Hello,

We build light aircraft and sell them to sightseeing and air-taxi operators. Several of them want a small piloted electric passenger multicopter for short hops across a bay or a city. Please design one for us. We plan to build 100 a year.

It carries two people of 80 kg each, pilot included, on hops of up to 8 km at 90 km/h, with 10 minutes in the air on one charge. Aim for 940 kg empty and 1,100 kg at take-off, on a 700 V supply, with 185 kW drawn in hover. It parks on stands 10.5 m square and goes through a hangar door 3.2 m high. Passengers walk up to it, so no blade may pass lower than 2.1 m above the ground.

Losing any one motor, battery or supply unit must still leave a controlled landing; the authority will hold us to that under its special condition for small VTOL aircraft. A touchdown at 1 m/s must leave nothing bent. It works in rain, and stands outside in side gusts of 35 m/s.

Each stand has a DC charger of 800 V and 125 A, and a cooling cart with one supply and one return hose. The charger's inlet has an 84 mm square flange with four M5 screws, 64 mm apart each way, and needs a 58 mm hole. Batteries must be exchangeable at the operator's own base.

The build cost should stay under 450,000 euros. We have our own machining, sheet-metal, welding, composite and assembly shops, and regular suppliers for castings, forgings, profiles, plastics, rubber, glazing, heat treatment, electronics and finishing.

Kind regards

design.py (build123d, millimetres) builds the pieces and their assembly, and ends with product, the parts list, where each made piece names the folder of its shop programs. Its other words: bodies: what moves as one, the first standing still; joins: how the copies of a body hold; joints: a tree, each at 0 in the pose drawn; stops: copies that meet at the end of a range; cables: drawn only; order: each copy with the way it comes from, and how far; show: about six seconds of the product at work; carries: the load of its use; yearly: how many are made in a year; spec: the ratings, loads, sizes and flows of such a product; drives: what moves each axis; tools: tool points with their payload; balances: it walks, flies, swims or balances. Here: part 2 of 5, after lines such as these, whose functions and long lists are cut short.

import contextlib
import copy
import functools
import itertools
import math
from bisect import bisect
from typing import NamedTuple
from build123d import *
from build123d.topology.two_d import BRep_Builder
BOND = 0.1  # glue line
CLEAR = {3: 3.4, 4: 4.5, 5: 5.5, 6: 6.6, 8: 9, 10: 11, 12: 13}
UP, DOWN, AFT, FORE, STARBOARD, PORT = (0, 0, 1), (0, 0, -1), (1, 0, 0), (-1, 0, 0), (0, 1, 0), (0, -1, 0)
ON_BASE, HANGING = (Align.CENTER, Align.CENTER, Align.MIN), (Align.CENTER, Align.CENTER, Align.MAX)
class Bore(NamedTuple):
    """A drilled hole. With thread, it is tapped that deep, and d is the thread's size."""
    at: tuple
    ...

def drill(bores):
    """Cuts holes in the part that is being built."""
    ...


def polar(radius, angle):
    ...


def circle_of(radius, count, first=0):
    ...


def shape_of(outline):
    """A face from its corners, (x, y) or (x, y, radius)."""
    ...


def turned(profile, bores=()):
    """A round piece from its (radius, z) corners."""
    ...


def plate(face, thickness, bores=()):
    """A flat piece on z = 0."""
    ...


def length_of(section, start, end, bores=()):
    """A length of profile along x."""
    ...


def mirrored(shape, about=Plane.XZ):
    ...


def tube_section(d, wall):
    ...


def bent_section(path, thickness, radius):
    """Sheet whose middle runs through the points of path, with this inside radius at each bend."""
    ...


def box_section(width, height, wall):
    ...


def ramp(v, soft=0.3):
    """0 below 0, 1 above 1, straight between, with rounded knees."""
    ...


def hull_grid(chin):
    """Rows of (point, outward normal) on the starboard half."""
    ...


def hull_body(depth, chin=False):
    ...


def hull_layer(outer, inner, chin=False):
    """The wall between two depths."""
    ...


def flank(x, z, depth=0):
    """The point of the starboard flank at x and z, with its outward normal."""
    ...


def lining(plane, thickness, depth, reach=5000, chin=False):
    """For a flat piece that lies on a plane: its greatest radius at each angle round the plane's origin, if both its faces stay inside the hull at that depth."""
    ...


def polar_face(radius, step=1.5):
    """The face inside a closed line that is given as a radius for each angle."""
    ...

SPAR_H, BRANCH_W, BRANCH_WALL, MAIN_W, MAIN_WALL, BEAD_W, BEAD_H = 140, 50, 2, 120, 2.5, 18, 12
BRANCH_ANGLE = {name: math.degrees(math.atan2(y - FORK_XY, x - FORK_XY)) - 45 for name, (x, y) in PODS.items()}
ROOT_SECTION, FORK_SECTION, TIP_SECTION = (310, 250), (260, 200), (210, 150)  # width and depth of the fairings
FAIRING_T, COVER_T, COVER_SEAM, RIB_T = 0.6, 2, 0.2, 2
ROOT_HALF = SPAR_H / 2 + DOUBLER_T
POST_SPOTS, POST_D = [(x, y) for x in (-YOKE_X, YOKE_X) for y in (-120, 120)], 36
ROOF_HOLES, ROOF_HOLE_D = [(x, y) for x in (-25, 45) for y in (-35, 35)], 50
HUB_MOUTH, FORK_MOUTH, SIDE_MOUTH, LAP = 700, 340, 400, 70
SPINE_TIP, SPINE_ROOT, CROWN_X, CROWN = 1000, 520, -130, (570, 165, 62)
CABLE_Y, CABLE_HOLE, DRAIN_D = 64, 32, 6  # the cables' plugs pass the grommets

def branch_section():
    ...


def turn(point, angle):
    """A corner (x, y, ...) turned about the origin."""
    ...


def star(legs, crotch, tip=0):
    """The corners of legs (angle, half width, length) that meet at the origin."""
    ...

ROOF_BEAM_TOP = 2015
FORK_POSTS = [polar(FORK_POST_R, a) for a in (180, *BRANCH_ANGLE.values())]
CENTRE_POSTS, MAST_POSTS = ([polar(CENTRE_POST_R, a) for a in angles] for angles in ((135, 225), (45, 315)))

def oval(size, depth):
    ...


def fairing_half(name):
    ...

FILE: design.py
def make_main_fairing():
    return fairing_half("Main")


def make_corner_fairing():
    return fairing_half("Corner")


def make_side_fairing():
    return fairing_half("Side")


def make_inner_fairing():
    return fairing_half("Inner")


def rib(size, spar_w, hole_y, hole, long=1.6, spar_h=SPAR_H):
    with BuildSketch() as outline:
        add(oval(size, FAIRING_T + BOND))
        Rectangle(spar_w + 2 * BOND, spar_h + 2 * BOND, mode=Mode.SUBTRACT)
        with Locations((-hole_y, 0), (hole_y, 0)):
            if long > 1:
                SlotOverall(long * hole, hole, rotation=90, mode=Mode.SUBTRACT)
            else:
                Circle(hole / 2, mode=Mode.SUBTRACT)
    return plate(outline.face(), RIB_T)


def make_root_rib():
    return rib(ROOT_SECTION, MAIN_W, 105, 60, spar_h=2 * ROOT_HALF)


def make_main_rib():
    return rib(FORK_SECTION, MAIN_W, 90, 36)


def make_fork_rib():
    return rib(FORK_SECTION, BRANCH_W, CABLE_Y, CABLE_HOLE, 1)


def make_tip_rib():
    return rib(TIP_SECTION, BRANCH_W, CABLE_Y, CABLE_HOLE, 1)


def cushion(outline, high, below):
    """A plan outline raised to a height, with its top edge rounded by that height; the legs' ends stay square."""
    with BuildPart() as body:
        extrude(Plane.XY.offset(-below) * shape_of(outline), amount=high + below, dir=UP)
        ends = [Vector((a[0] + b[0]) / 2, (a[1] + b[1]) / 2, high) for a, b in zip(outline, outline[1:] + outline[:1]) if not a[2] and not b[2]]
        fillet([e for e in body.edges().group_by(Axis.Z)[-1] if all((e.center() - p).length > 1 for p in ends)], high)
    return body.part


def fork_body(inner, below=3):
    """The fork cover's outside or inside, with the main arm toward -x."""
    grow = BOND + (0 if inner else COVER_T)
    legs = [(a, FORK_SECTION[0] / 2 + grow, SIDE_MOUTH + 120 + inner) for a in (180, *BRANCH_ANGLE.values())]
    return cushion(star(legs, 70 - grow), FORK_SECTION[1] / 2 + grow, below + inner)


FORK_BOX = ((-FORK_MOUTH, -FORK_MOUTH, COVER_SEAM / 2), (FORK_MOUTH, SIDE_MOUTH, FORK_SECTION[1]))
FORK_TOP_Z = FORK_SECTION[1] / 2 + BOND + COVER_T
FORK_BORES = [Bore((x, y, FORK_TOP_Z), DOWN, CLEAR[6], 5) for x, y in FORK_POSTS]


def box_between(low, high):
    return Solid.make_box(*(b - a for a, b in zip(low, high)), Plane(low))


@functools.cache
def make_fork_cover():
    with BuildPart() as cover:
        add(fork_body(False))
        add(fork_body(True), mode=Mode.SUBTRACT)
        add(box_between(*FORK_BOX), mode=Mode.INTERSECT)
        drill(FORK_BORES)
    return cover.part


def make_mirrored_fork_cover():
    return mirrored(make_fork_cover())


HUB_TOP_Z = ROOT_SECTION[1] / 2 + BOND + COVER_T


def hub_body(inner, below=3):
    """The centre cover's outside or inside; the arms lie along its x and y, the aircraft's x at -45 degrees."""
    grow = BOND + (0 if inner else COVER_T)
    half, high, long = ROOT_SECTION[0] / 2 + grow, ROOT_SECTION[1] / 2 + grow, HUB_MOUTH + 60 + inner
    tip, root = Vector(*polar(SPINE_TIP, 0)), Vector(SPINE_ROOT, SPINE_ROOT - ROOT_SECTION[0] / math.sqrt(2))
    lean = math.atan2(root.Y, tip.X - root.X)
    tip += Vector(grow / math.sin(lean), 0)
    cross = (tip.X * math.tan(lean) + half * math.sqrt(2)) / (1 + math.tan(lean))
    quarter = [(cross, cross - half * math.sqrt(2), 70 - grow), turn((long, -half, 0), 45), turn((long, half, 0), 45)]
    side = [(tip.X, 0, 170 + grow), *quarter, (0, half * math.sqrt(2), 260 - grow), *((-x, y, r) for x, y, r in quarter[::-1])]
    return cushion([turn(p, a) for a in (-45, 135) for p in side], high, below + inner)


def crown_body(depth=0.0, foot=-5):
    """The blister on the centre cover is the cap of an ellipsoid; z = 0 is the cover's top."""
    long, wide, high = CROWN
    radius = (wide * wide + high * high) / (2 * high)
    with BuildPart() as body:
        with BuildSketch(Plane.XY.offset(high - radius)):
            Ellipse(long * radius / wide - depth, radius - depth)
            split(bisect_by=Plane.XZ, keep=Keep.BOTTOM)
        revolve(axis=Axis((0, 0, high - radius), AFT), revolution_arc=180)
        split(bisect_by=Plane.XY.offset(foot))
    return body.part


def make_crown():
    with BuildPart() as crown:
        add(crown_body(foot=BOND))
        add(crown_body(FAIRING_T), mode=Mode.SUBTRACT)
    return crown.part


HUB_BORES = [Bore((*turn(p, -45), HUB_TOP_Z), DOWN, d, 5) for spots, d in ((POST_SPOTS, POST_D + 2), (ROOF_HOLES, ROOF_HOLE_D), (circle_of(600, 4, 45), DRAIN_D)) for p in spots]
MAST_SPOTS = [(545, 0), (570, 0)]
MAST_BORES = [Bore((*turn(p, -45), HUB_TOP_Z), DOWN, CLEAR[6], 5) for p in MAST_SPOTS + MAST_POSTS + CENTRE_POSTS]


def centre_cover(bores):
    with BuildPart() as cover:
        add(hub_body(False))
        add(hub_body(True), mode=Mode.SUBTRACT)
        add(box_between((-HUB_MOUTH, -HUB_MOUTH, COVER_SEAM / 2), (HUB_MOUTH, HUB_MOUTH, ROOT_SECTION[1])), mode=Mode.INTERSECT)
        drill(bores)
    return cover.part


def make_upper_centre_cover():
    return centre_cover(MAST_BORES)


def make_lower_centre_cover():
    return centre_cover(HUB_BORES)


# ---------------------------------------------------------------- skins, glazing and doors: outlines (x, z) in the side view, made for starboard and mirrored
# Every seam is a bonded lap: flanks, noses, tail deck and straps lie one sheet deeper than bellies, tail sides, roof and glazing, and run on under them
GLASS_T, SKIN_T, DOOR_FRAME_T, LIGHT_T = 3, 0.8, 1.5, 3
BED_T, BED_W = 3, 20  # the elastic bead round each pane, which takes up the 1.5 that acrylic moves on aluminium
SKIN_OUT, LINING = BED_T - SKIN_T, BED_T + BOND  # depths under the outer shape; outer skins and beads are flush inside
UNDER_IN, DOOR_IN = LINING + SKIN_T, LINING + DOOR_FRAME_T
SKIN_LAP, PILLAR_LAP = 30, 85
SEAM, KEEL_SEAM, PANE_SEAM, DOOR_GAP = 0.6, 1, 2, 4
SCREEN_TOP, SCREEN_LEAN, SCREEN_L = (-1300, 1950), 56, 1545
SILL_Z, RAIL_END, B_FOOT, B_TOP, C_X = 675, (760, 1866), (-1055, 675), (-850, 1936), -95
A_KNEE, A_FOOT = (-1772, 1250), (-1855, 760)
BULKHEAD_X, BAY_X, TAIL_FRAME_X = -75, 620, 1700
TAIL_LOW, TAIL_HIGH = (2545, 1470), (2790, 1857)
WHITE = [(-2420, 240), (-1690, 920, 900), (-115, 1400), (540, 1560, 600), RAIL_END, (980, 2110), (3100, 2110), (3100, 240)]
ROOF = [SCREEN_TOP, (C_X, 1912), RAIL_END, (980, 2110), (-1537, 2110)]
ROOF_SEALS = [(4, (-1290, 1958), (-1160, 1990)), (4, (-1160, 1990), (C_X, 1957)), (4, B_TOP, (-843, 1980)), (4, (C_X, 1912), (C_X, 1957)), (14, RAIL_END, (905, 2027))]  # thickness and ends
DECK_SEAM = [RAIL_END, (2790, 1780), (3100, 1780)]
DECK = [*((max(x, 800), z - SKIN_LAP) for x, z in DECK_SEAM), (3100, 2110), (940, 2110), (800, 1955)]
TAIL_CUT = [(1741, 200), (3100, 200), (3100, 2110), (2950, 2110)]
BAY_END, BELLY_END = 1292, BULKHEAD_X + 1.5 + SEAM
DOORS = {"Front": [(-1805, SILL_Z), B_FOOT, B_TOP, SCREEN_TOP, A_KNEE, A_FOOT], "Rear": [B_FOOT, (-480, SILL_Z), (C_X, 1285), (C_X, 1912), B_TOP]}
DOOR_OPENINGS = {"Front": [(-1735, 985, 40), (-1075, 1180, 50), (-955, 1875, 50), (-1270, 1885, 60), (-1712, 1228, 200)],
                 "Rear": [(-905, 1230, 50), (-160, 1455, 50), (-160, 1850, 50), (-800, 1870, 50)]}
FLANK = [(-500, SILL_Z), (-500, SILL_Z - SKIN_LAP), (BULKHEAD_X - SKIN_LAP, SILL_Z - SKIN_LAP), (BULKHEAD_X - SKIN_LAP, 240), (BAY_X + 50, 240), (BAY_X + 50, 1670), (798, 1848), (798, 1896),
         (C_X, 1912 + SKIN_LAP), *DOORS["Rear"][3:0:-1]]
QUARTER_OPENING = [(-60, 1440, 20), (524, 1583, 500), (710, 1842, 12), (-60, 1884, 20)]
HEAD_LIGHT = [(-2700, 932), (-2390, 945, 500), (-1872, 1182, 8), (-1900, 1232, 8), (-2370, 1038, 450), (-2700, 1028)]
LOWER_LIGHT = [(-2445, 890, 10), (-2320, 725, 500), (-2098, 598, 6), (-2125, 683, 20), (-2255, 770, 400), (-2360, 912, 15)]
POD_HALF, POD_EDGE = 325, 95
BAY_PROFILE = [(-260, 458), (1010, 580, 400), (1345, 1330), (-260, 1330)]
BAY_RIM = [(BULKHEAD_X + 2 + BOND, 300), (BULKHEAD_X + 2 + BOND, 590), (440, 960), (1400, 1265), (1400, 300)]
LEG_D, LEG_WALL, FRONT_LEG_D, FRONT_LEG_WALL = 60, 5, 55, 3
FRONT_CROSS, REAR_CROSS = (-1030, 580), (560, 715)
VENT_HOLES = [(1150, y, 893) for y in (70, 170)]


def between(x0, x1, z0=0, z1=2200):
    return shape_of([(x0, z0), (x1, z0), (x1, z1), (x0, z1)])


def on_screen(*spots):
    """Points of the side view, each so far down the windscreen's rear edge and so far ahead of it."""
    down, out = Vector(*polar(1, 180 + SCREEN_LEAN)), Vector(*polar(1, 90 + SCREEN_LEAN))
    return [tuple(Vector(SCREEN_TOP) + down * u + out * v)[:2] for u, v in spots]


def screen_outline():
    return shape_of(on_screen((0, 0), (0, 800), (SCREEN_L, 800), (SCREEN_L, 0)))


def region(start, keep=(), less=(), inset=SEAM):
    """What is left of a face in the side view, drawn in all round."""
    with BuildSketch() as outline:
        add(start)
        for face in keep:
            add(face, mode=Mode.INTERSECT)
        for face in less:
            add(face, mode=Mode.SUBTRACT)
    face = outline.faces().sort_by(SortBy.AREA)[-1]
    return Face(face.outer_wire().offset_2d(-inset, Kind.INTERSECTION)) if inset else face


def behind(face, y0=KEEL_SEAM, y1=900):
    """All that lies behind a face of the side view, between two values of y."""
    return Solid.extrude(Plane.XZ.offset(-y0) * face, (0, y1 - y0, 0))


def panel(face, outer=SKIN_OUT, inner=BED_T, whole=0, chin=False, bores=()):
    """It covers the starboard side, or reaches as far as whole to both sides."""
    with BuildPart() as part:
        add(hull_layer(outer, inner, chin))
        add(behind(face, -whole, whole) if whole else behind(face), mode=Mode.INTERSECT)
        if bores:
            drill(bores)
    return part.solids().sort_by(SortBy.VOLUME)[-1]


def under_panel(face, **more):
    return panel(face, LINING, UNDER_IN, **more)


def pane(face, **more):
    """Acrylic outside the outer shape, with its bead inside."""
    with BuildPart() as part:
        add(panel(face, -GLASS_T, BED_T, **more))
        add(hull_body(0) & behind(region(face, inset=BED_W), -900), mode=Mode.SUBTRACT)
    return part.solids().sort_by(SortBy.VOLUME)[-1]


def bay_opening(depth, start=BULKHEAD_X):
    """The hull's underside is cut away as far out as the battery bay's belly reaches."""
    edge, limit = [], POD_HALF + 5
    for row in hull_grid(False):
        if BULKHEAD_X - 150 < row[0][0].X < BAY_END + 100:
            a, b = next((a, b) for a, b in itertools.pairwise(p - n * depth for p, n in row) if b.Y > limit)
            point = a + (b - a) * ((limit - a.Y) / (b.Y - a.Y))
            edge.append((point.X, point.Z))
    with BuildSketch() as opening:
        with BuildLine():
            Spline(*edge)
            Polyline(edge[-1], (edge[-1][0], 0), (edge[0][0], 0), edge[0])
        make_face()
        add(between(start, BAY_END), mode=Mode.INTERSECT)
    return opening.face()


def door_faces():
    return [shape_of(outline) for outline in DOORS.values()]


SCREEN_PLANE = Plane((SCREEN_TOP[0], 0, SCREEN_TOP[1]), x_dir=STARBOARD, z_dir=(-polar(1, SCREEN_LEAN)[1], 0, polar(1, SCREEN_LEAN)[0]))
LIGHT_FEEDS = {"head": (-2100, 1112), "lower": (-2335, 835)}  # where the lights' leads pass through the windscreen
SCREEN_BORES = [Bore((x, s * y, z), (0, -s, 0), 10, 60) for (x, z), y in zip(LIGHT_FEEDS.values(), (490, 390)) for s in (1, -1)]


def make_windscreen():
    return pane(region(screen_outline(), inset=PANE_SEAM), whole=900, bores=SCREEN_BORES)


def make_screen_strap():
    """It lies under the seam between windscreen and roof, and is bonded to both"""
    return under_panel(shape_of(on_screen((-SKIN_LAP, 30), (-SKIN_LAP, 300), (SKIN_LAP - SEAM, 300), (SKIN_LAP - SEAM, 30))), whole=900)


def make_belly_strap():
    return under_panel(between(-2180, BULKHEAD_X - 5, 0, 700), whole=SKIN_LAP, chin=True)


def make_tail_strap():
    return under_panel(between(BAY_END + 5, TAIL_LOW[0] - 45, 0, 1550), whole=SKIN_LAP)


@functools.cache
def make_right_nose():
    """It runs on under the windscreen's edge, and up the hoop to the roof."""
    lap = on_screen((SKIN_LAP, 0), (SKIN_LAP, PILLAR_LAP), (SCREEN_L - SKIN_LAP, PILLAR_LAP), (SCREEN_L - SKIN_LAP, 800))
    return under_panel(region(shape_of([(-2850, 300), (A_FOOT[0], 300), A_FOOT, A_KNEE, *lap]), less=[shape_of(WHITE)]))


def belly_limit():
    return shape_of([(-2500, 240), (BELLY_END, 240), (BELLY_END, 540), (BELLY_END + 10, 560), (BELLY_END + 10, SILL_Z), (-1500, SILL_Z), (-1500, 1000), (-2500, 1000)])


STUB_BORE = Bore((FRONT_CROSS[0], 760, FRONT_CROSS[1]), PORT, FRONT_LEG_D + 5, 200)
BELLY_DRAIN = Bore((-880, 60, 300), UP, DRAIN_D, 40)


@functools.cache
def make_right_belly():
    return panel(region(belly_limit(), [shape_of(WHITE)], door_faces()), chin=True, bores=[STUB_BORE, BELLY_DRAIN])


@functools.cache
def make_right_flank():
    return under_panel(region(region(shape_of(FLANK)), less=[bay_opening(UNDER_IN, BULKHEAD_X - 2 * SKIN_LAP), shape_of(QUARTER_OPENING)], inset=0))


@functools.cache
def make_right_tail_side():
    above = shape_of([*DECK_SEAM, (3100, 2110), (980, 2110)])
    outline = region(between(BAY_X, 3000), [shape_of(WHITE)], [above, shape_of(TAIL_CUT)])
    return panel(region(outline, less=[bay_opening(BED_T)], inset=0))


ROOF_BORES = [Bore((x, y, 2100), DOWN, d, 120) for spots, d in ((POST_SPOTS, POST_D + 2), (ROOF_HOLES, ROOF_HOLE_D)) for x, y in spots]


def make_roof():
    return panel(region(shape_of(ROOF)), whole=900, bores=ROOF_BORES)


def make_tail_deck():
    return under_panel(region(shape_of(DECK), less=[shape_of(TAIL_CUT)]), whole=900)


def window_outline(name):
    if name == "Quarter":
        return region(between(C_X, 900), less=[shape_of(WHITE), shape_of(ROOF)], inset=PANE_SEAM)
    return region(region(shape_of(DOORS[name]), inset=DOOR_GAP - PANE_SEAM), less=[shape_of(WHITE)], inset=PANE_SEAM)


@functools.cache
def window(name):
    return pane(window_outline(name))


@functools.cache
def door_skin(name):
    return panel(region(region(shape_of(DOORS[name]), inset=DOOR_GAP - SEAM), [shape_of(WHITE)]), bores=[latch_bore(name)])


@functools.cache
def door_frame(name):
    return panel(region(region(shape_of(DOORS[name]), inset=DOOR_GAP + 2), less=[shape_of(DOOR_OPENINGS[name])], inset=0), LINING, DOOR_IN, bores=[latch_bore(name)])


@functools.cache
def light(outline):
    return panel(shape_of(list(outline)), -GLASS_T - BOND - LIGHT_T, -GLASS_T - BOND)


def bay_body(depth=0.0):
    with BuildPart() as body:
        add(behind(region(shape_of(BAY_PROFILE), inset=depth), -100, POD_HALF - depth))
        side = body.faces().sort_by(Axis.Y)[-1]
        fillet([e for e in side.edges() if e.center().X > 0 and e.center().Z < 1300], POD_EDGE - depth)
    return body.part


BAY_BORES = [Bore((REAR_CROSS[0] + 10, POD_HALF, REAR_CROSS[1] - 6), PORT, 104, 30), Bore((-50, 60, 460), UP, DRAIN_D, 40),
             *(Bore((x + 20, y, z - 9), (-0.913, 0, 0.408), 32, 45) for x, y, z in VENT_HOLES)]
# The charge inlet and the couplings of the ground cooler sit on a plate in the starboard wall
SERVICE_AT, SERVICE_OPENING, SERVICE_LAP, SERVICE_T = (880, 900), (180, 110), 25, 3
SERVICE_CUT = [(SERVICE_AT[0] + s * SERVICE_OPENING[0] / 2, SERVICE_AT[1] + t * SERVICE_OPENING[1] / 2, 12) for s, t in ((-1, -1), (1, -1), (1, 1), (-1, 1))]


@functools.cache
def bay_belly():
    with BuildPart() as belly:
        add(bay_body())
        add(bay_body(SKIN_T), mode=Mode.SUBTRACT)
        add(behind(shape_of(BAY_RIM)), mode=Mode.INTERSECT)
        drill(BAY_BORES)
    return belly.part


def make_right_bay_belly():
    with BuildPart() as belly:
        add(bay_belly())
        add(behind(shape_of(SERVICE_CUT)), mode=Mode.SUBTRACT)
    return belly.part


def make_left_nose():
    return mirrored(make_right_nose())


def make_left_belly():
    return mirrored(make_right_belly())


def make_left_flank():
    return mirrored(make_right_flank())


def make_left_tail_side():
    return mirrored(make_right_tail_side())


def make_left_bay_belly():
    return mirrored(bay_belly())


def make_right_front_window():
    return window("Front")


def make_left_front_window():
    return mirrored(window("Front"))


def make_right_rear_window():
    return window("Rear")


def make_left_rear_window():
    return mirrored(window("Rear"))


def make_right_quarter_window():
    return window("Quarter")


def make_left_quarter_window():
    return mirrored(window("Quarter"))


def make_right_front_door_skin():
    return door_skin("Front")


def make_left_front_door_skin():
    return mirrored(door_skin("Front"))


def make_right_front_door_frame():
    return door_frame("Front")


def make_left_front_door_frame():
    return mirrored(door_frame("Front"))


def make_right_rear_door_skin():
    return door_skin("Rear")


def make_left_rear_door_skin():
    return mirrored(door_skin("Rear"))


def make_right_rear_door_frame():
    return door_frame("Rear")


def make_left_rear_door_frame():
    return mirrored(door_frame("Rear"))


def make_right_head_light():
    return light(tuple(HEAD_LIGHT))


def make_left_head_light():
    return mirrored(light(tuple(HEAD_LIGHT)))


def make_right_lower_light():
    return light(tuple(LOWER_LIGHT))


def make_left_lower_light():
    return mirrored(light(tuple(LOWER_LIGHT)))


# ---------------------------------------------------------------- the cabin's welded frame
FLOOR_Z, FLOOR_T, BEAM_H, BEAM_FLANGE, BEAM_T, BEAM_R = 650, 4, 140, 45, 3, 4
KEEL_Y, KEEL_START, ROOF_BEAM_START, SPLICE_T = 255, -2010, -960, 6
HINGE_AHEAD, HINGE_REACH, HINGE_DEPTH, DOOR_FRAME_WEB = 45, 28, 29, 4
DOOR_EDGE = {"Front": (A_FOOT, A_KNEE), "Rear": (B_FOOT, B_TOP)}
HINGE_Z = {"Front": (830, 1160), "Rear": (810, 1330)}
LATCH_Z = {"Front": 1060, "Rear": 1335}
LATCH_BARREL, BEZEL_D, BEZEL_T, BEZEL_Z = 16, 26, 3, -2.6
LATCH_TURN, LATCH_AHEAD, TONGUE_DEPTH, TONGUE_T, TONGUE_W, TONGUE_L = 90, 32, 36, 5, 18, 50
BULKHEAD_T, BAY_FRAME_T, LONGERON_D, LONGERON_WALL, LONGERON_Y, LONGERON_Z, SHELF_Z = 2, 3, 30, 2, 90, 1715, 1420
FRAME_DEPTH, UNDER_DEPTH, CABLE_WAY, TAILPLANE_Z, STAY_W, STAY_T = BED_T + 0.07, UNDER_IN + 0.07, 50, 1635, (60, 200), 8


def leaning(x, z, lean):
    """A plane across the cabin through (x, z) that leans aft; its x is the aircraft's y, and it faces aft."""
    return Plane((x, 0, z), x_dir=STARBOARD, z_dir=(math.cos(math.radians(lean)), 0, -math.sin(math.radians(lean))))


def edge_x(door, z):
    (x0, z0), (x1, z1) = DOOR_EDGE[door]
    return x0 + (x1 - x0) * (z - z0) / (z1 - z0)


def hinge_plane(door):
    """The front face of the frame that carries a door."""
    (x0, z0), (x1, z1) = DOOR_EDGE[door]
    return leaning(edge_x(door, 1000), 1000, math.degrees(math.atan2(x1 - x0, z1 - z0))).offset(-HINGE_AHEAD - HINGE_REACH - DOOR_FRAME_WEB)


def height_on(plane, z, level=0):
    """The y of a plane at which a face that lies level behind it has the height z."""
    return (z - plane.offset(level).origin.Z) / plane.y_dir.Z


@functools.cache
def hinges(door):
    """The planes of a starboard door's two hinges: z along the axis, x aft, y outward."""
    plane = hinge_plane(door).offset(DOOR_FRAME_WEB + HINGE_REACH)
    spots = [plane.from_local_coords((0, height_on(plane, z))) for z in HINGE_Z[door]]
    low, high = (flank(p.X, p.Z)[0] - Vector(0, HINGE_DEPTH) for p in spots)
    return [Plane(p, x_dir=plane.z_dir, z_dir=high - low) for p in (low, high)]


def striker_plane(door):
    return hinge_plane("Rear") if door == "Front" else leaning(BULKHEAD_X, 1200, 0)


@functools.cache
def latch_plane(door):
    """Where a starboard door's latch sits on the door's frame: z inward, x aft."""
    frame = striker_plane(door)
    spot = frame.offset(-LATCH_AHEAD - 24 * (door == "Rear")).from_local_coords((0, height_on(frame, LATCH_Z[door])))
    point, normal = flank(spot.X, spot.Z, DOOR_IN)
    return Plane(point - normal * 0.16, x_dir=frame.z_dir - normal * frame.z_dir.dot(normal), z_dir=-normal)


def latch_bore(door):
    plane = latch_plane(door)
    return Bore(tuple(plane.offset(-8).origin), tuple(plane.z_dir), LATCH_BARREL + 0.6, 12)


def tongue_reach(door):
    return TONGUE_L + 24 * (door == "Rear")


def striker_slot(door):
    """The slot in a frame that the latch's tongue swings into."""
    frame, latch = striker_plane(door), latch_plane(door)
    root = frame.to_local_coords(latch.offset(TONGUE_DEPTH + TONGUE_T / 2).origin)
    aft, up = (frame.to_local_coords(frame.origin + v) for v in (latch.x_dir, latch.y_dir))
    middle = root + aft * ((1.5 - root.Z) / aft.Z)
    with BuildSketch() as slot:
        with Locations((middle.X, middle.Y)):
            SlotOverall(120, TONGUE_T + 1.6, rotation=math.degrees(math.atan2(up.Y, up.X)))
    return slot.face()


def hinge_holes(door):
    plane = hinge_plane(door)
    return [tuple(plane.to_local_coords(h.from_local_coords((0, 0, z))))[:2] for h in hinges(door) for z in CLEVIS_SCREWS]


def beam_hole(plane, thickness, y, width, low, high):
    """The window through a frame for a beam that runs along x."""
    heights = [height_on(plane, z, level) for z in (low - 0.05, high + 0.05) for level in (0, thickness)]
    return between(y - width / 2 - BOND, y + width / 2 + BOND, min(heights), max(heights))


def keel_notch(plane, side=1):
    return beam_hole(plane, DOOR_FRAME_WEB, side * (KEEL_Y - BEAM_FLANGE / 2), BEAM_FLANGE, FLOOR_Z - BEAM_H, FLOOR_Z + 20)


def roof_beam_hole(plane, thickness):
    return beam_hole(plane, thickness, POST_SPOTS[-1][1], BRANCH_W, ROOF_BEAM_TOP - SPAR_H, ROOF_BEAM_TOP)


def starboard_half():
    return between(BOND / 2, 900, -1200, 1200)


def ring_face(plane, thickness, zones, step=1.5):
    """A frame's outline. In the zones, (y, y, z, z), it stands back by the sheet that lies under the outer skin."""
    outer, inner = (polar_face(lining(plane, thickness, depth), step) for depth in (FRAME_DEPTH, UNDER_DEPTH))
    with BuildSketch() as outline:
        add(outer)
        for y0, y1, z0, z1 in zones:
            add(between(y0, y1, height_on(plane, z0), height_on(plane, z1)) - inner, mode=Mode.SUBTRACT)
    return outline.face()


def keel_zone(below):
    return -SKIN_LAP - 1, SKIN_LAP + 1, 0, below


NOSE_FRAME_TOP = 1235

def make_nose_frame():
    plane = hinge_plane("Front")
    radius = lining(plane, DOOR_FRAME_WEB, UNDER_DEPTH)
    floor, top = height_on(plane, FLOOR_Z - 1), height_on(plane, NOSE_FRAME_TOP)
    with BuildSketch() as web:
        add(polar_face(radius))
        add(between(-900, 900, top, 1200), mode=Mode.SUBTRACT)
        add(region(polar_face(lambda a: radius(a) - 85, 10), [between(-900, 900, floor, 1200)], inset=0), mode=Mode.SUBTRACT)
        add([keel_notch(plane), keel_notch(plane, -1)], mode=Mode.SUBTRACT)
        with Locations((0, floor - 135)):
            SlotOverall(380, 150, mode=Mode.SUBTRACT)
        with Locations(*((s * y, v) for y, v in hinge_holes("Front") for s in (1, -1))):
            Circle(CLEAR[6] / 2, mode=Mode.SUBTRACT)
    return plate(web.face(), DOOR_FRAME_WEB)


def make_door_pillar():
    plane = hinge_plane("Rear")
    radius = lining(plane, DOOR_FRAME_WEB, FRAME_DEPTH)
    floor, sill, rail, header = (height_on(plane, z) for z in (FLOOR_Z - 1, SILL_Z - 5, 1910, ROOF_BEAM_TOP - SPAR_H - 20))

    def clear_of_doors(angle):
        v = polar(radius(angle), angle)[1]
        return radius(angle) - 6 * ramp((v - sill) / 70 + 1.3) * ramp((rail - v) / 70 + 1.3)

    with BuildSketch() as web:
        add(polar_face(clear_of_doors))
        add(starboard_half(), mode=Mode.INTERSECT)
        add(region(polar_face(lambda a: radius(a) - 100, 10), [between(-900, 900, floor, header)], inset=0), mode=Mode.SUBTRACT)
        add(between(-1, SKIN_LAP + 1, -1200, floor) - polar_face(lining(plane, DOOR_FRAME_WEB, UNDER_DEPTH)), mode=Mode.SUBTRACT)
        add([keel_notch(plane), roof_beam_hole(plane, DOOR_FRAME_WEB), striker_slot("Front")], mode=Mode.SUBTRACT)
        with Locations((120, floor - 165), (420, floor - 135)):
            Circle(80, mode=Mode.SUBTRACT)
        with Locations(*hinge_holes("Rear")):
            Circle(CLEAR[6] / 2, mode=Mode.SUBTRACT)
    return plate(web.face(), DOOR_FRAME_WEB)


PILLAR_TUBE, PILLAR_TUBE_D, PILLAR_TUBE_WALL, PILLAR_TUBE_BEND = [(580, -400), (562, 40), (558, 500), (480, 740), (350, 880)], 25, 2, 150  # its corners in the pillar's plane


def make_pillar_tube():
    """It stiffens a door pillar fore and aft."""
    return bent_tube([Vector(*p) for p in PILLAR_TUBE], PILLAR_TUBE_D, PILLAR_TUBE_WALL, PILLAR_TUBE_BEND)


# Packs and avionics go in and out through two openings in the bulkhead, which a screwed fire hatch shuts on a gasket
BULKHEAD_PASS = (60, 565)  # y and z of the cables' way
OPENING_HALF, OPENINGS, HATCH_LAP, HATCH_T = 315, ((789, 1345), (1430, 1700)), 38, 0.8
HATCH_SCREWS = [*((OPENING_HALF + 20, z) for z in range(820, 1700, 174)), *((y, z) for y in (65, 190) for z in (OPENINGS[0][0] - 20, OPENINGS[1][1] + 20))]  # the starboard ones
GASKET_T, GASKET_FITTED = 2, 1.7
INLET_AT, INLET_D, INLET_FLANGE, INLET_FLANGE_T = (-35, 0), 58, 84, 6
INLET_SCREWS = [(x, y) for x in (-32, 32) for y in (-32, 32)]
COUPLINGS, COUPLING_D = [(55, -24), (55, 24)], 22
DOCK, DOCK_Z, DOCK_SCREWS = (30, 124, 50), 1221, (-52, 52)
DOCK_PORTS = [(0, 32), (-32, 14), (32, 14)]  # y and diameter of the vent and of the two coolant lines
WALL_POST, WALL_POST_WALL, WALL_POST_Y, WALL_POST_L = (30, 40), 2, 372, 1220
SPLICE_LOW, SPLICE_HIGH, BAY_WAY_X = FLOOR_Z - BEAM_H + 4, FLOOR_Z - 4, 30


def make_bulkhead():
    plane = striker_plane("Rear")
    v = functools.partial(height_on, plane)
    with BuildSketch() as web:
        add(ring_face(plane, BULKHEAD_T, [(POD_HALF - 5, 900, 0, 1912 + SKIN_LAP + 2)]))
        for low, high in OPENINGS:
            with Locations((0, v((low + high) / 2))):
                RectangleRounded(2 * OPENING_HALF, high - low, 10, mode=Mode.SUBTRACT)
        add(starboard_half(), mode=Mode.INTERSECT)
        add([roof_beam_hole(plane, BULKHEAD_T), striker_slot("Rear"), between(KEEL_Y - 0.3, KEEL_Y + SPLICE_T + 0.3, v(SPLICE_LOW - 0.5), v(SPLICE_HIGH + 0.5))], mode=Mode.SUBTRACT)
        with Locations((BULKHEAD_PASS[0], v(BULKHEAD_PASS[1]))):
            Circle(CABLE_WAY / 2, mode=Mode.SUBTRACT)
        with Locations(*((y, v(z)) for y, z in HATCH_SCREWS)):
            Circle(CLEAR[6] / 2, mode=Mode.SUBTRACT)
    return plate(web.face(), BULKHEAD_T)


def hatch_outline(opening):
    """Its x and y are the aircraft's y and z."""
    low, high = OPENINGS[0][0], OPENINGS[1][1]
    with BuildSketch() as outline:
        with Locations((0, (low + high) / 2)):
            RectangleRounded(2 * (OPENING_HALF + HATCH_LAP), high - low + 2 * HATCH_LAP, 30)
            if opening:
                RectangleRounded(2 * OPENING_HALF, high - low, 10, mode=Mode.SUBTRACT)
        with Locations(*((s * y, z) for y, z in HATCH_SCREWS for s in (1, -1))):
            Circle(CLEAR[6] / 2, mode=Mode.SUBTRACT)
    return outline.face()


def make_hatch():
    return plate(hatch_outline(False), HATCH_T)


def make_hatch_gasket():
    return plate(hatch_outline(True), GASKET_T)


def make_service_plate():
    with BuildSketch() as outline:
        RectangleRounded(*(side + 2 * SERVICE_LAP for side in SERVICE_OPENING), 20)
        with Locations(INLET_AT):
            Circle(INLET_D / 2, mode=Mode.SUBTRACT)
            with Locations(*INLET_SCREWS):
                Circle(CLEAR[5] / 2, mode=Mode.SUBTRACT)
        with Locations(*COUPLINGS):
            Circle(COUPLING_D / 2 + 0.15, mode=Mode.SUBTRACT)
    return plate(outline.face(), SERVICE_T)


def make_bulkhead_post():
    return length_of(box_section(*WALL_POST, WALL_POST_WALL), 0, WALL_POST_L)


def make_keel_splice():
    """It carries the bending from a keel beam, through the bulkhead, into a bay beam. Its x and y are the aircraft's x and z."""
    top = REAR_CROSS[1] + BEAM_H / 2 - 4
    with BuildSketch() as outline:
        add(shape_of([(-420, SPLICE_LOW, 20), (60, SPLICE_LOW, 200), (300, top - 126, 20), (300, top, 20), (-10, top, 20), (BULKHEAD_X + 15, SPLICE_HIGH, 18), (-420, SPLICE_HIGH, 20)]))
        with Locations((BAY_WAY_X, REAR_CROSS[1])):
            Circle(CABLE_WAY / 2 + 6, mode=Mode.SUBTRACT)
    return plate(outline.face(), SPLICE_T)


BAY_PLANE, TAIL_PLANE = leaning(BAY_X, 1450, 0), leaning(TAIL_FRAME_X, 1620, 0)
END_LEAN = math.degrees(math.atan2(TAIL_HIGH[0] - TAIL_LOW[0], TAIL_HIGH[1] - TAIL_LOW[1]))
END_PLANE = leaning((TAIL_LOW[0] + TAIL_HIGH[0]) / 2, (TAIL_LOW[1] + TAIL_HIGH[1]) / 2, END_LEAN).offset(-6)


def make_bay_frame():
    v = functools.partial(height_on, BAY_PLANE)
    (x0, z0), (x1, z1, _) = BAY_PROFILE[:2]
    side, bottom = POD_HALF - SKIN_T - BOND, z0 + (z1 - z0) * (BAY_X + BAY_FRAME_T - x0) / (x1 - x0) + SKIN_T + BOND
    rim = BAY_RIM[2][1] + (BAY_RIM[3][1] - BAY_RIM[2][1]) * (BAY_X + BAY_FRAME_T - BAY_RIM[2][0]) / (BAY_RIM[3][0] - BAY_RIM[2][0])
    with BuildSketch() as web:
        add(ring_face(BAY_PLANE, BAY_FRAME_T, [(0, 900, 0, RAIL_END[1] + SKIN_LAP + 12)]))
        add(shape_of([(0, v(bottom)), (side, v(bottom), POD_EDGE), (side, v(1100)), (0, v(1100))]))
        add(starboard_half(), mode=Mode.INTERSECT)
        add([roof_beam_hole(BAY_PLANE, BAY_FRAME_T), between(side, side + 4, v(800), v(rim + 2))], mode=Mode.SUBTRACT)
        for corners in ([(30, 810), (265, 810), (265, 1075), (470, 1120), (475, 1180), (30, 1180)], [(30, 1262), (485, 1262), (485, 1350), (30, 1350)], [(30, 1450), (495, 1450), (480, 1670), (30, 1670)], [(175, 1760), (450, 1760), (330, 1900), (175, 1930)],
                        [(30, 580), (160, 580), (160, 760), (30, 760)]):
            add(shape_of([(y, v(z), 25) for y, z in corners]), mode=Mode.SUBTRACT)
        for y, d in [*((y, d + 1) for y, d in DOCK_PORTS), *((y, CLEAR[6]) for y in DOCK_SCREWS)]:
            with Locations(*((pack + y, v(DOCK_Z)) for pack in PACK_YS[2:])):
                Circle(d / 2, mode=Mode.SUBTRACT)
    return plate(web.face(), BAY_FRAME_T)


def stay_slot(plane, width):
    return beam_hole(plane, BULKHEAD_T, 0, width, TAILPLANE_Z - STAY_T / 2, TAILPLANE_Z + STAY_T / 2)


def deck_zone(x):
    (x0, z0), (x1, z1) = DECK[:2]
    return -900, 900, z0 + (z1 - z0) * (x - x0) / (x1 - x0) - 2, 2200


def make_tail_frame():
    with BuildSketch() as web:
        add(ring_face(TAIL_PLANE, BULKHEAD_T, [keel_zone(TAILPLANE_Z), deck_zone(TAIL_FRAME_X)]))
        with Locations(*((y, height_on(TAIL_PLANE, LONGERON_Z)) for y in (-LONGERON_Y, LONGERON_Y))):
            Circle(LONGERON_D / 2 + BOND, mode=Mode.SUBTRACT)
        add(stay_slot(TAIL_PLANE, STAY_W[0]), mode=Mode.SUBTRACT)
        with Locations((0, -155)):
            RectangleRounded(560, 260, 120, mode=Mode.SUBTRACT)
        with Locations((0, 205)):
            SlotOverall(440, 120, mode=Mode.SUBTRACT)
    return plate(web.face(), BULKHEAD_T)


def make_tail_plate():
    with BuildSketch() as web:
        add(ring_face(END_PLANE, BULKHEAD_T, [deck_zone(TAIL_HIGH[0])], 3))
        add(stay_slot(END_PLANE, STAY_W[1]), mode=Mode.SUBTRACT)
    return plate(web.face(), BULKHEAD_T)


HOOP_T, HOOP_W, HOOP_AHEAD = 3, 50, 58
HOOP_PLANE = leaning(*on_screen((700, 0))[0], 90 - SCREEN_LEAN).offset(-HOOP_T - HOOP_AHEAD)


def make_screen_hoop():
    """It stands on the nose frame, and two ties join its crown to the door pillars."""
    radius = lining(HOOP_PLANE, HOOP_T, UNDER_DEPTH)
    with BuildSketch() as web:
        add(polar_face(radius))
        add(polar_face(lambda a: radius(a) - HOOP_W, 10), mode=Mode.SUBTRACT)
        add(between(-900, 900, -2000, height_on(HOOP_PLANE, NOSE_FRAME_TOP - 0.1, HOOP_T)), mode=Mode.SUBTRACT)
    return plate(web.face(), HOOP_T)


CHIN_T, CHIN_W, CHIN_TOP, PROBE_Z, PROBE_D = 3, 25, 670, 445, 20
CHIN_LEAN = math.degrees(math.atan2(WHITE[1][0] - WHITE[0][0], WHITE[1][1] - WHITE[0][1]))
CHIN_PLANE = leaning(WHITE[0][0] + (CHIN_TOP - WHITE[0][1]) * math.tan(math.radians(CHIN_LEAN)), CHIN_TOP, CHIN_LEAN).offset(BOND - SEAM)


def make_chin_plate():
    """It shuts the gap between the nose and the belly's lip"""
    nose = lining(CHIN_PLANE, CHIN_T, UNDER_DEPTH)
    lip = lining(CHIN_PLANE, CHIN_T, FRAME_DEPTH, chin=True)
    with BuildSketch() as web:
        with BuildLine():
            rim = Spline(*(polar(lip(a), a) for a in range(180, 361)))
            bore = Spline(*(polar(nose(a) - CHIN_W, a) for a in range(180, 361, 10)))
            Line(rim @ 0, bore @ 0)
            Line(rim @ 1, bore @ 1)
        make_face()
        with Locations((0, height_on(CHIN_PLANE, PROBE_Z))):
            Circle(PROBE_D / 2 + 0.1, mode=Mode.SUBTRACT)
    return plate(web.face(), CHIN_T)


def mitred(section, start, end, start_lean=0, end_lean=0, bores=()):
    """A length along x whose ends are sawn at angles; x moves by tan(lean) for each mm of z."""
    with BuildPart() as part:
        add(length_of(section, start - 100, end + 100, bores))
        for x, lean, keep in ((start, start_lean, Keep.TOP), (end, end_lean, Keep.BOTTOM)):
            split(bisect_by=leaning(x, 0, lean), keep=keep)
    return part.part


LONGERON_L = END_PLANE.from_local_coords((0, height_on(END_PLANE, LONGERON_Z))).X - BAY_X - BAY_FRAME_T


def make_longeron():
    return mitred(tube_section(LONGERON_D, LONGERON_WALL), 0, LONGERON_L, 0, END_LEAN)


def x_on(plane, z):
    return plane.from_local_coords((0, height_on(plane, z))).X


TIE_Y, TIE_Z = 190, 1978
PILLAR_LEAN = math.degrees(math.atan2(B_TOP[0] - B_FOOT[0], B_TOP[1] - B_FOOT[1]))
TIE_ENDS = x_on(HOOP_PLANE.offset(HOOP_T), TIE_Z), x_on(hinge_plane("Rear"), TIE_Z)


def make_roof_tie():
    return mitred(tube_section(PILLAR_TUBE_D, PILLAR_TUBE_WALL), *TIE_ENDS, 90 - SCREEN_LEAN, PILLAR_LEAN)


# A box sill runs under each doorway, from frame to frame, and carries the step that joins it to the floor
SILL, SILL_WALL, FRONT_SILL_Y, REAR_SILL_Y = (40, 30), 2, (450, 605), 540
SILL_MIDDLE = FLOOR_Z + FLOOR_T - SILL[1] / 2
REAR_SILL_X = x_on(hinge_plane("Rear").offset(DOOR_FRAME_WEB), SILL_MIDDLE)
FRONT_SILL_FACES = hinge_plane("Front").offset(DOOR_FRAME_WEB), hinge_plane("Rear")
FRONT_SILL_ENDS = [Vector(x_on(face, SILL_MIDDLE), y, SILL_MIDDLE) for face, y in zip(FRONT_SILL_FACES, FRONT_SILL_Y)]
FRONT_SILL_L = (FRONT_SILL_ENDS[1] - FRONT_SILL_ENDS[0]).length
FRONT_STEP = [(-1925, 342, 10), (-1500, 450, 400), (-1150, 450, 10), (-1150, 645, 10), (-1600, 605, 1500), (-1925, 485, 10)]
REAR_STEP, STEP_SCREWS = [(-1040, 430, 10), (-200, 430, 10), (-200, 630, 10), (-400, 650, 400), (-1040, 650, 10)], [(x, 450) for x in (-950, -620, -290)]


def front_sill_plane(side):
    start, end = (mirror_y(p, side) for p in FRONT_SILL_ENDS)
    return Plane(start, x_dir=end - start, z_dir=UP)


def front_sill_cuts(side):
    """The normals of its two end faces, as the sill sees them."""
    plane = front_sill_plane(side)
    return [plane.to_local_coords(plane.origin + face.z_dir) for face in FRONT_SILL_FACES]


def front_sill(side):
    with BuildPart() as sill:
        add(length_of(box_section(*SILL, SILL_WALL), -50, FRONT_SILL_L + 50))
        for x, normal, keep in zip((0, FRONT_SILL_L), front_sill_cuts(side), (Keep.TOP, Keep.BOTTOM)):
            split(bisect_by=Plane((x, 0, 0), z_dir=normal), keep=keep)
    return sill.part


def make_right_front_sill():
    return front_sill(1)


def make_left_front_sill():
    return front_sill(-1)


def make_rear_sill():
    return mitred(box_section(*SILL, SILL_WALL), REAR_SILL_X, BULKHEAD_X, PILLAR_LEAN)


def make_front_step():
    return plate(shape_of(FRONT_STEP), FLOOR_T)


def make_rear_step():
    """It is screwed down, for the front legs' bolts lie under it."""
    return plate(shape_of(REAR_STEP), FLOOR_T, [Bore((x, y, FLOOR_T), DOWN, CLEAR[6], FLOOR_T) for x, y in STEP_SCREWS])


ROOF_BEAM_BORES = [Bore((x, 0, s * SPAR_H / 2), (0, 0, -s), POST_D, BEAD_H + 5) for x in (POST_SPOTS[0][0], POST_SPOTS[-1][0]) for s in (1, -1)]


def make_roof_beam():
    return length_of(branch_section(), ROOF_BEAM_START, BAY_X + 20, ROOF_BEAM_BORES)


# The legs plug into the cross tubes with 0.6 of play. Each tube lies in two sleeves that are welded into the beams, and is bolted through them
CROSS_WALL, SLEEVE_WALL, PIN_HOLE = 4.7, 4.9, 10.2
FRONT_CROSS_D, REAR_CROSS_D, FRONT_CROSS_HALF, REAR_CROSS_HALF, FRONT_PIN_Y, REAR_PIN_Y = FRONT_LEG_D + 10, LEG_D + 10, 615, 268, 495, 120
SLEEVES = {"Front": (FRONT_CROSS_D + 10, 235, 300, 278), "Rear": (REAR_CROSS_D + 10, 100, REAR_CROSS_HALF, REAR_PIN_Y)}  # diameter; y of the ends and of the bolt
SEAT_X, SEAT_SCREW_Y, CONSOLE_X, STICK_X = (-1290, -520), KEEL_Y - BEAM_FLANGE / 2 - 3, -1900, -1400
SEAT_SCREWS = [(x, y) for x in (-170, 170) for y in (-SEAT_SCREW_Y, SEAT_SCREW_Y)]
KEEL_WINDOWS = [x for x in range(-1850, -150, 165) if abs(x - FRONT_CROSS[0]) > 90]
KEEL_BORES = [Bore((seat + x, SEAT_SCREW_Y - KEEL_Y, s * BEAM_H / 2), (0, 0, -s), CLEAR[6], BEAM_T + 1) for seat in SEAT_X for x, _ in SEAT_SCREWS[::2] for s in (1, -1)]
CHANNEL = [(y, z * (BEAM_H - BEAM_T) / 2) for y, z in ((-BEAM_FLANGE, 1), (-BEAM_T / 2, 1), (-BEAM_T / 2, -1), (-BEAM_FLANGE, -1))]


def web_holes(windows):
    return [Bore((x, 0, 0), PORT, d, BEAM_T + 1) for x, d in windows]


def channel(start, end, bores):
    """A bent beam along x: the web's outer face on y = 0, the flanges toward -y, the same either way up."""
    return length_of(bent_section(CHANNEL, BEAM_T, BEAM_R), start, end, bores)


KEEL_HOLES = [(FRONT_CROSS[0], SLEEVES["Front"][0] + 0.2), *((x, 84) for x in KEEL_WINDOWS)]
BAY_BEAM_HOLES = [(REAR_CROSS[0], SLEEVES["Rear"][0] + 0.2), (BAY_WAY_X, CABLE_WAY), (195, 84), (390, 84)]


def make_keel_beam():
    return channel(KEEL_START, BULKHEAD_X, web_holes(KEEL_HOLES) + KEEL_BORES)


def make_bay_beam():
    return channel(BULKHEAD_X + BULKHEAD_T, BAY_X, web_holes(BAY_BEAM_HOLES))


def cross_bores(d, *pins):
    return [Bore((x, 0, d / 2), DOWN, PIN_HOLE, d + 4) for x in pins]


FRONT_CROSS_BORES = cross_bores(FRONT_CROSS_D, *(s * y for y in (SLEEVES["Front"][3], FRONT_PIN_Y) for s in (1, -1)))
REAR_CROSS_BORES = cross_bores(REAR_CROSS_D, REAR_PIN_Y, -REAR_PIN_Y)


def make_front_cross_tube():
    return length_of(tube_section(FRONT_CROSS_D, CROSS_WALL), -FRONT_CROSS_HALF, FRONT_CROSS_HALF, FRONT_CROSS_BORES)


def make_rear_cross_tube():
    return length_of(tube_section(REAR_CROSS_D, CROSS_WALL), -REAR_CROSS_HALF, REAR_CROSS_HALF, REAR_CROSS_BORES)


def sleeve(name):
    d, start, end, pin = SLEEVES[name]
    return length_of(tube_section(d, SLEEVE_WALL), start, end, cross_bores(d, pin))


def make_front_sleeve():
    return sleeve("Front")


def make_rear_sleeve():
    return sleeve("Rear")


def box_screws(size):
    long, wide, _ = size
    return [(s * (long / 2 + 10), t * (wide / 2 - 20)) for s in (-1, 1) for t in (-1, 1)]


STICK_Y, CONSOLE_FOOT = 350, [(x, y) for x in (-1845, -1775) for y in (-80, 80)]
STICK_SCREWS = [(STICK_X + x, STICK_Y) for x in (-50, 50)]
STICK_PASS, STICK_PASS_D = (STICK_X - 95, STICK_Y), 32  # the stick's plug goes through it
STANDBY, STANDBY_X = (110, 150, 110), -1655
STANDBY_SCREWS = [(STANDBY_X + x, y) for x, y in box_screws(STANDBY)]
FLOOR_NUTS = STANDBY_SCREWS + [(x, s * y) for x, y in STEP_SCREWS for s in (1, -1)]


def make_floor():
    side = [(-1935, 360, 30), (-1500, 470, 400), (BULKHEAD_X - 2, 470, 10)]
    with BuildSketch() as floor:
        add(shape_of(side + [(x, -y, r) for x, y, r in side[::-1]]))
        with Locations(*((seat + x, y) for seat in SEAT_X for x, y in SEAT_SCREWS), *FLOOR_NUTS):
            Circle(CLEAR[6] / 2, mode=Mode.SUBTRACT)
        with Locations(*CONSOLE_FOOT, *STICK_SCREWS):
            Circle(CLEAR[8] / 2, mode=Mode.SUBTRACT)
        with Locations(STICK_PASS):
            Circle(STICK_PASS_D / 2, mode=Mode.SUBTRACT)
        with Locations(*((x, 0) for x in SEAT_X)):
            RectangleRounded(360, 320, 60, mode=Mode.SUBTRACT)
    return plate(floor.face(), FLOOR_T)


# ---------------------------------------------------------------- door hinges and latches
DOOR_SWING, ARM_T, ARM_EYE, ARM_BOW, CLEVIS_FLOOR, CLEVIS_W, CLEVIS_H, CLEVIS_SCREWS = 70, 6, 13.5, (72, 98), 14, 22, 28, (-7, 7)
CLEVIS_SLOT, CLEVIS_NOSE, ARM_PIN = ARM_T + 0.4, 11, 8.1


@functools.cache
def hinge_arm(door, k):
    """A gooseneck that is welded to the door's frame; its two heels stop the door, shut and open, on the clevis's floor."""
    plane = hinges(door)[k]
    middle = Vector(100, -250)
    radius = lining(Plane(plane.from_local_coords((*tuple(middle)[:2], -ARM_T / 2)), x_dir=plane.x_dir, z_dir=plane.z_dir), ARM_T, DOOR_IN + 0.07, 800)
    inner, outer = ARM_BOW
    with BuildSketch() as outline:
        Circle(outer)
        Circle(inner, mode=Mode.SUBTRACT)
        add(shape_of([(0, 0), polar(200, -80), polar(200, -20), polar(200, 45)]), mode=Mode.INTERSECT)
        add(shape_of([turn(p, -74) for p in ((0, -12), (outer - 2, -12), (outer - 2, 12), (0, 12))]))
        add(shape_of([(inner + 6, -12), (outer + 55, 22), (outer + 55, 90), (inner - 6, 90), (inner - 6, 40)]))
        Circle(ARM_EYE)
        add(shape_of([(0, 0), (-CLEVIS_FLOOR, -2), (-CLEVIS_FLOOR, -10), (4, -20)]))
        add(shape_of([turn(p, -DOOR_SWING) for p in ((0, 0), (0, 12), (-CLEVIS_FLOOR, 10), (-CLEVIS_FLOOR, 2))]))
        add(Pos(middle) * hinge_room(radius), mode=Mode.INTERSECT)
        Circle(ARM_PIN / 2, mode=Mode.SUBTRACT)
    return plate(outline.faces().sort_by(SortBy.AREA)[-1], ARM_T)


def hinge_room(radius):
    rim = Edge.make_spline([Vector(*polar(radius(a), a)) for a in range(60, 131, 2)])
    return Face(Wire([rim, Edge.make_line(rim @ 1, (0, 0)), Edge.make_line((0, 0), rim @ 0)]))


CLEVIS_BORES = [Bore((0, 0, CLEVIS_H / 2), DOWN, ARM_PIN, CLEVIS_H + 4), *(Bore((-HINGE_REACH, 0, z), AFT, 6, 12, 10) for z in CLEVIS_SCREWS)]


def make_hinge_clevis():
    with BuildPart() as clevis:
        with Locations((-HINGE_REACH, 0)):
            Box(HINGE_REACH + CLEVIS_NOSE, CLEVIS_W, CLEVIS_H, align=(Align.MIN, Align.CENTER, Align.CENTER))
        with Locations((-CLEVIS_FLOOR, 0)):
            Box(40, 40, CLEVIS_SLOT, align=(Align.MIN, Align.CENTER, Align.CENTER), mode=Mode.SUBTRACT)
        drill(CLEVIS_BORES)
    return clevis.part


def make_latch_body():
    """Its barrel goes through the door to the bezel. Two pins stop the tongue, shut and open."""
    top, beside_tongue = TONGUE_DEPTH - 0.2, TONGUE_W / 2 + 2.05
    with BuildPart() as body:
        add(turned([(6.05, BEZEL_Z - BEZEL_T), (LATCH_BARREL / 2, BEZEL_Z - BEZEL_T), (LATCH_BARREL / 2, 0), (14, 0), (14, 4), (11, 6), (11, top - 9), (17, top - 4), (17, top), (6.05, top)]))
        with Locations((9, -beside_tongue, top), (-beside_tongue, 9, top)):
            Cylinder(2, TONGUE_T, align=ON_BASE)
    return body.part


def make_latch_bezel():
    return turned([(LATCH_BARREL / 2, 0), (BEZEL_D / 2, 0), (BEZEL_D / 2, -0.6), (BEZEL_D / 2 - 3, -BEZEL_T), (LATCH_BARREL / 2, -BEZEL_T)])


def make_strap_eye():
    with BuildPart() as eye:
        Cylinder(14, 2, align=ON_BASE)
        with Locations(Pos(Z=6) * Rot(X=90)):
            Cylinder(8, 4)
            Cylinder(3, 4, mode=Mode.SUBTRACT)
        split(bisect_by=Plane.XY)
    return eye.part


def latch_lever(door):
    """The spindle ends flush outside, with a socket for the ground crew's key."""
    with BuildPart() as lever:
        with Locations((0, 0, BEZEL_Z - BEZEL_T)):
            Cylinder(6, TONGUE_DEPTH + 40, align=ON_BASE)
        with BuildSketch(Plane.XY.offset(BEZEL_Z - BEZEL_T)):
            RegularPolygon(3, 6, major_radius=False)
        extrude(amount=8, mode=Mode.SUBTRACT)
        for z, high, reach, wide in ((TONGUE_DEPTH, TONGUE_T, tongue_reach(door), TONGUE_W), (TONGUE_DEPTH + 26, 12, -100, 20)):
            with BuildSketch(Plane.XY.offset(z)):
                with Locations((reach / 2 - math.copysign(wide / 4, reach), 0)):
                    SlotOverall(abs(reach) + wide / 2, wide)
            extrude(amount=high)
    return lever.part


def make_front_lower_hinge_arm():
    return hinge_arm("Front", 0)


def make_front_upper_hinge_arm():
    return hinge_arm("Front", 1)


def make_front_latch_lever():
    return latch_lever("Front")


def make_rear_lower_hinge_arm():
    return hinge_arm("Rear", 0)


def make_rear_upper_hinge_arm():
    return hinge_arm("Rear", 1)


def make_rear_latch_lever():
    return latch_lever("Rear")


# ---------------------------------------------------------------- skids and legs
SKID_Y, SKID_W, SKID_H, SKID_WALL, SKID_START, SKID_END = 890, 70, 95, 3, -1755, 1490
TIP_TOP, TIP_SPIGOT, TIP_WALL = 155, 24, 3
FRONT_FOOT_X, FRONT_KNEE_Y, FRONT_STUB_Y = -1550, 730, 400
SHOE, SHOE_ENDS, SHOE_SCREWS, HEEL_SCREWS = (64, 5), (-80, 150), (-62, 132), (1400, 1458)
MOORING_X, MOORING_SCREWS, MOORING_T, MOORING_EYE = (-1685, 1050), (-20, 20), 8, (52, 20)  # the eye's distance from the skid's middle, and its diameter
SKID_SCREWS = [*(FRONT_FOOT_X + x for x in SHOE_SCREWS), *HEEL_SCREWS, *(x + u for x in MOORING_X for u in MOORING_SCREWS)]
SKID_BORES = [Bore((x, 0, SKID_H), DOWN, PIN_HOLE, SKID_WALL + 1) for x in SKID_SCREWS]
LEG_BEND = 2 * LEG_D
REAR_LEG = [(REAR_CROSS[0], 70, REAR_CROSS[1]), (REAR_CROSS[0], 300, REAR_CROSS[1]), (790, SKID_Y, 550), (1325, SKID_Y, SKID_H + LEG_D / 2), (1475, SKID_Y, SKID_H + LEG_D / 2)]


def skid_section(depth=0.0):
    half = SKID_W / 2 - depth
    return shape_of([(-half, depth, half - 1), (half, depth, half - 1), (half, SKID_H - depth, 6 - depth * 0.7), (-half, SKID_H - depth, 6 - depth * 0.7)])


def skid_tube():
    return (skid_section() - skid_section(SKID_WALL)).face()


def make_skid():
    return length_of(skid_tube(), SKID_START, SKID_END, SKID_BORES)


def make_leg_shoe():
    with BuildSketch() as outline, Locations((sum(SHOE_ENDS) / 2, 0)):
        RectangleRounded(SHOE_ENDS[1] - SHOE_ENDS[0], SHOE[0], 20)
    return plate(outline.face(), SHOE[1], [Bore((x, 0, SHOE[1]), DOWN, CLEAR[10], SHOE[1]) for x in SHOE_SCREWS])


def make_mooring_plate():
    """A line to a ground anchor hooks into its eye, outside the skid."""
    side = [(42, -28, 10), (42, 25, 20), (20, 72, 18)]
    spots = [*((x, 0, CLEAR[10]) for x in MOORING_SCREWS), (0, *MOORING_EYE)]
    return plate(shape_of(side + [(-x, y, r) for x, y, r in side[::-1]]), MOORING_T, [Bore((x, y, MOORING_T), DOWN, d, MOORING_T) for x, y, d in spots])


def make_skid_tip():
    """The turned-up end, from x = 0 forward, with a spigot that is bonded into the skid."""
    def horn(depth):
        path = CenterArc((0, 330), 330, 270, -62, mode=Mode.PRIVATE)
        return Solid.sweep(Plane.YZ * skid_section(depth), Plane.XZ * path)

    spigot = SKID_WALL + 0.15
    with BuildPart() as tip:
        add(horn(0))
        split(bisect_by=Plane.XY.offset(TIP_TOP), keep=Keep.BOTTOM)
        extrude(Plane.YZ * skid_section(spigot), amount=TIP_SPIGOT, dir=AFT)
        add(horn(spigot + TIP_WALL).split(Plane.XY.offset(TIP_TOP - 2 * TIP_WALL), Keep.BOTTOM), mode=Mode.SUBTRACT)
        extrude(Plane.YZ * skid_section(spigot + TIP_WALL), amount=TIP_SPIGOT, dir=AFT, mode=Mode.SUBTRACT)
    return tip.part


FRONT_KNEE, FRONT_FOOT = Vector(FRONT_CROSS[0], FRONT_KNEE_Y, FRONT_CROSS[1]), Vector(FRONT_FOOT_X, SKID_Y, SKID_H + SHOE[1])
FRONT_WAY = (FRONT_FOOT - FRONT_KNEE).normalized()
FRONT_MITRE = FRONT_WAY.get_angle(Vector(STARBOARD)) / 2
FRONT_LEG_L, FRONT_STUB_L = (FRONT_FOOT - FRONT_KNEE).length, FRONT_KNEE_Y - FRONT_STUB_Y


def mirror_y(v, side):
    return Vector(v[0], side * v[1], v[2]) if isinstance(v, tuple) else Vector(v.X, side * v.Y, v.Z)


def front_leg_plane(side):
    """x runs down the leg, z points to the outside of the knee."""
    out = Vector(STARBOARD) - FRONT_WAY * FRONT_WAY.Y
    return Plane(mirror_y(FRONT_KNEE, side), x_dir=mirror_y(FRONT_WAY, side), z_dir=mirror_y(out, side))


def front_stub_plane(side):
    out = Vector(-FRONT_WAY.X, 0, -FRONT_WAY.Z)
    return Plane(mirror_y(FRONT_KNEE, side), x_dir=(0, side, 0), z_dir=out)


def foot_normal(side):
    plane = front_leg_plane(side)
    return plane.to_local_coords(plane.origin + Vector(DOWN))


def front_leg(side):
    with BuildPart() as leg:
        add(mitred(tube_section(FRONT_LEG_D, FRONT_LEG_WALL), 0, FRONT_LEG_L + 50, -FRONT_MITRE))
        split(bisect_by=Plane((FRONT_LEG_L, 0, 0), z_dir=foot_normal(side)), keep=Keep.BOTTOM)
    return leg.part


def make_right_front_leg():
    return front_leg(1)


def make_left_front_leg():
    return front_leg(-1)


FRONT_PIN_WAY = Vector(FRONT_WAY.Z, 0, -FRONT_WAY.X).normalized()  # square to the leg, where the tubes' bending stress is nil
STUB_BORES = [Bore((FRONT_PIN_Y - FRONT_KNEE_Y, FRONT_LEG_D / 2, 0), PORT, PIN_HOLE, FRONT_LEG_D + 4)]


def make_leg_stub():
    return mitred(tube_section(FRONT_LEG_D, FRONT_LEG_WALL), -FRONT_STUB_L, 0, 0, FRONT_MITRE, STUB_BORES)


def rear_leg_bores(side):
    tops = [(REAR_CROSS[0], side * REAR_PIN_Y, REAR_CROSS[1] + LEG_D / 2), *((x, side * SKID_Y, SKID_H + LEG_D) for x in HEEL_SCREWS)]
    return [Bore(top, DOWN, PIN_HOLE, LEG_D + 4) for top in tops]


def bent_tube(points, d, wall, radius, bores=()):
    bends = tube_bends(points, radius)
    with BuildPart() as tube:
        with BuildLine() as path:
            for a, b in zip([points[0], *(bend[2] for bend in bends)], [*(bend[0] for bend in bends), points[-1]]):
                Line(a, b)
            for bend in bends:
                ThreePointArc(*bend)
        sweep(Plane(points[0], z_dir=points[1] - points[0]) * tube_section(d, wall), path.wire())
        if bores:
            drill(bores)
    return tube.part


def rear_leg(side):
    return bent_tube([mirror_y(p, side) for p in REAR_LEG], LEG_D, LEG_WALL, LEG_BEND, rear_leg_bores(side))


def tube_bends(points, radius):
    """Start, middle and end of the bend at each corner."""
    bends = []
    for a, corner, b in zip(points, points[1:], points[2:]):
        before, after = (corner - a).normalized(), (b - corner).normalized()
        half = math.radians(before.get_angle(after)) / 2
        bends.append((corner - before * radius * math.tan(half), corner + (after - before).normalized() * radius * (1 / math.cos(half) - 1), corner + after * radius * math.tan(half)))
    return bends


def make_right_rear_leg():
    return rear_leg(1)


def make_left_rear_leg():
    return rear_leg(-1)


# ---------------------------------------------------------------- fins: pressed halves that lie on z = 0 and bulge toward +z
FIN_SKIN = 0.8


class Fin(NamedTuple):
    rim: list  # corners (x, y, radius, width of the rounding along the edge that follows), anticlockwise
    half: float  # half the thickness inside
    keep: list  # the outline that it is trimmed to


FIN_POST, FIN_POST_WALL, FIN_POST_X, FIN_POST_LEAN, FIN_POST_L, FOOT_PLATE_T = (60, 40), 4, 2805, 20, 520, 10
FOOT_PLATE_X, FOOT_PLATE_R, FOOT_PLATE_NOTCH = 48, 142, 16  # the foot's front edge and rim, from the pod's axis
FOOT_PLATE_GAP, FIN_GAP = 1, 5  # the foot stands clear of the pod's cap; the skins stand clear of the cap, and of the post's weld
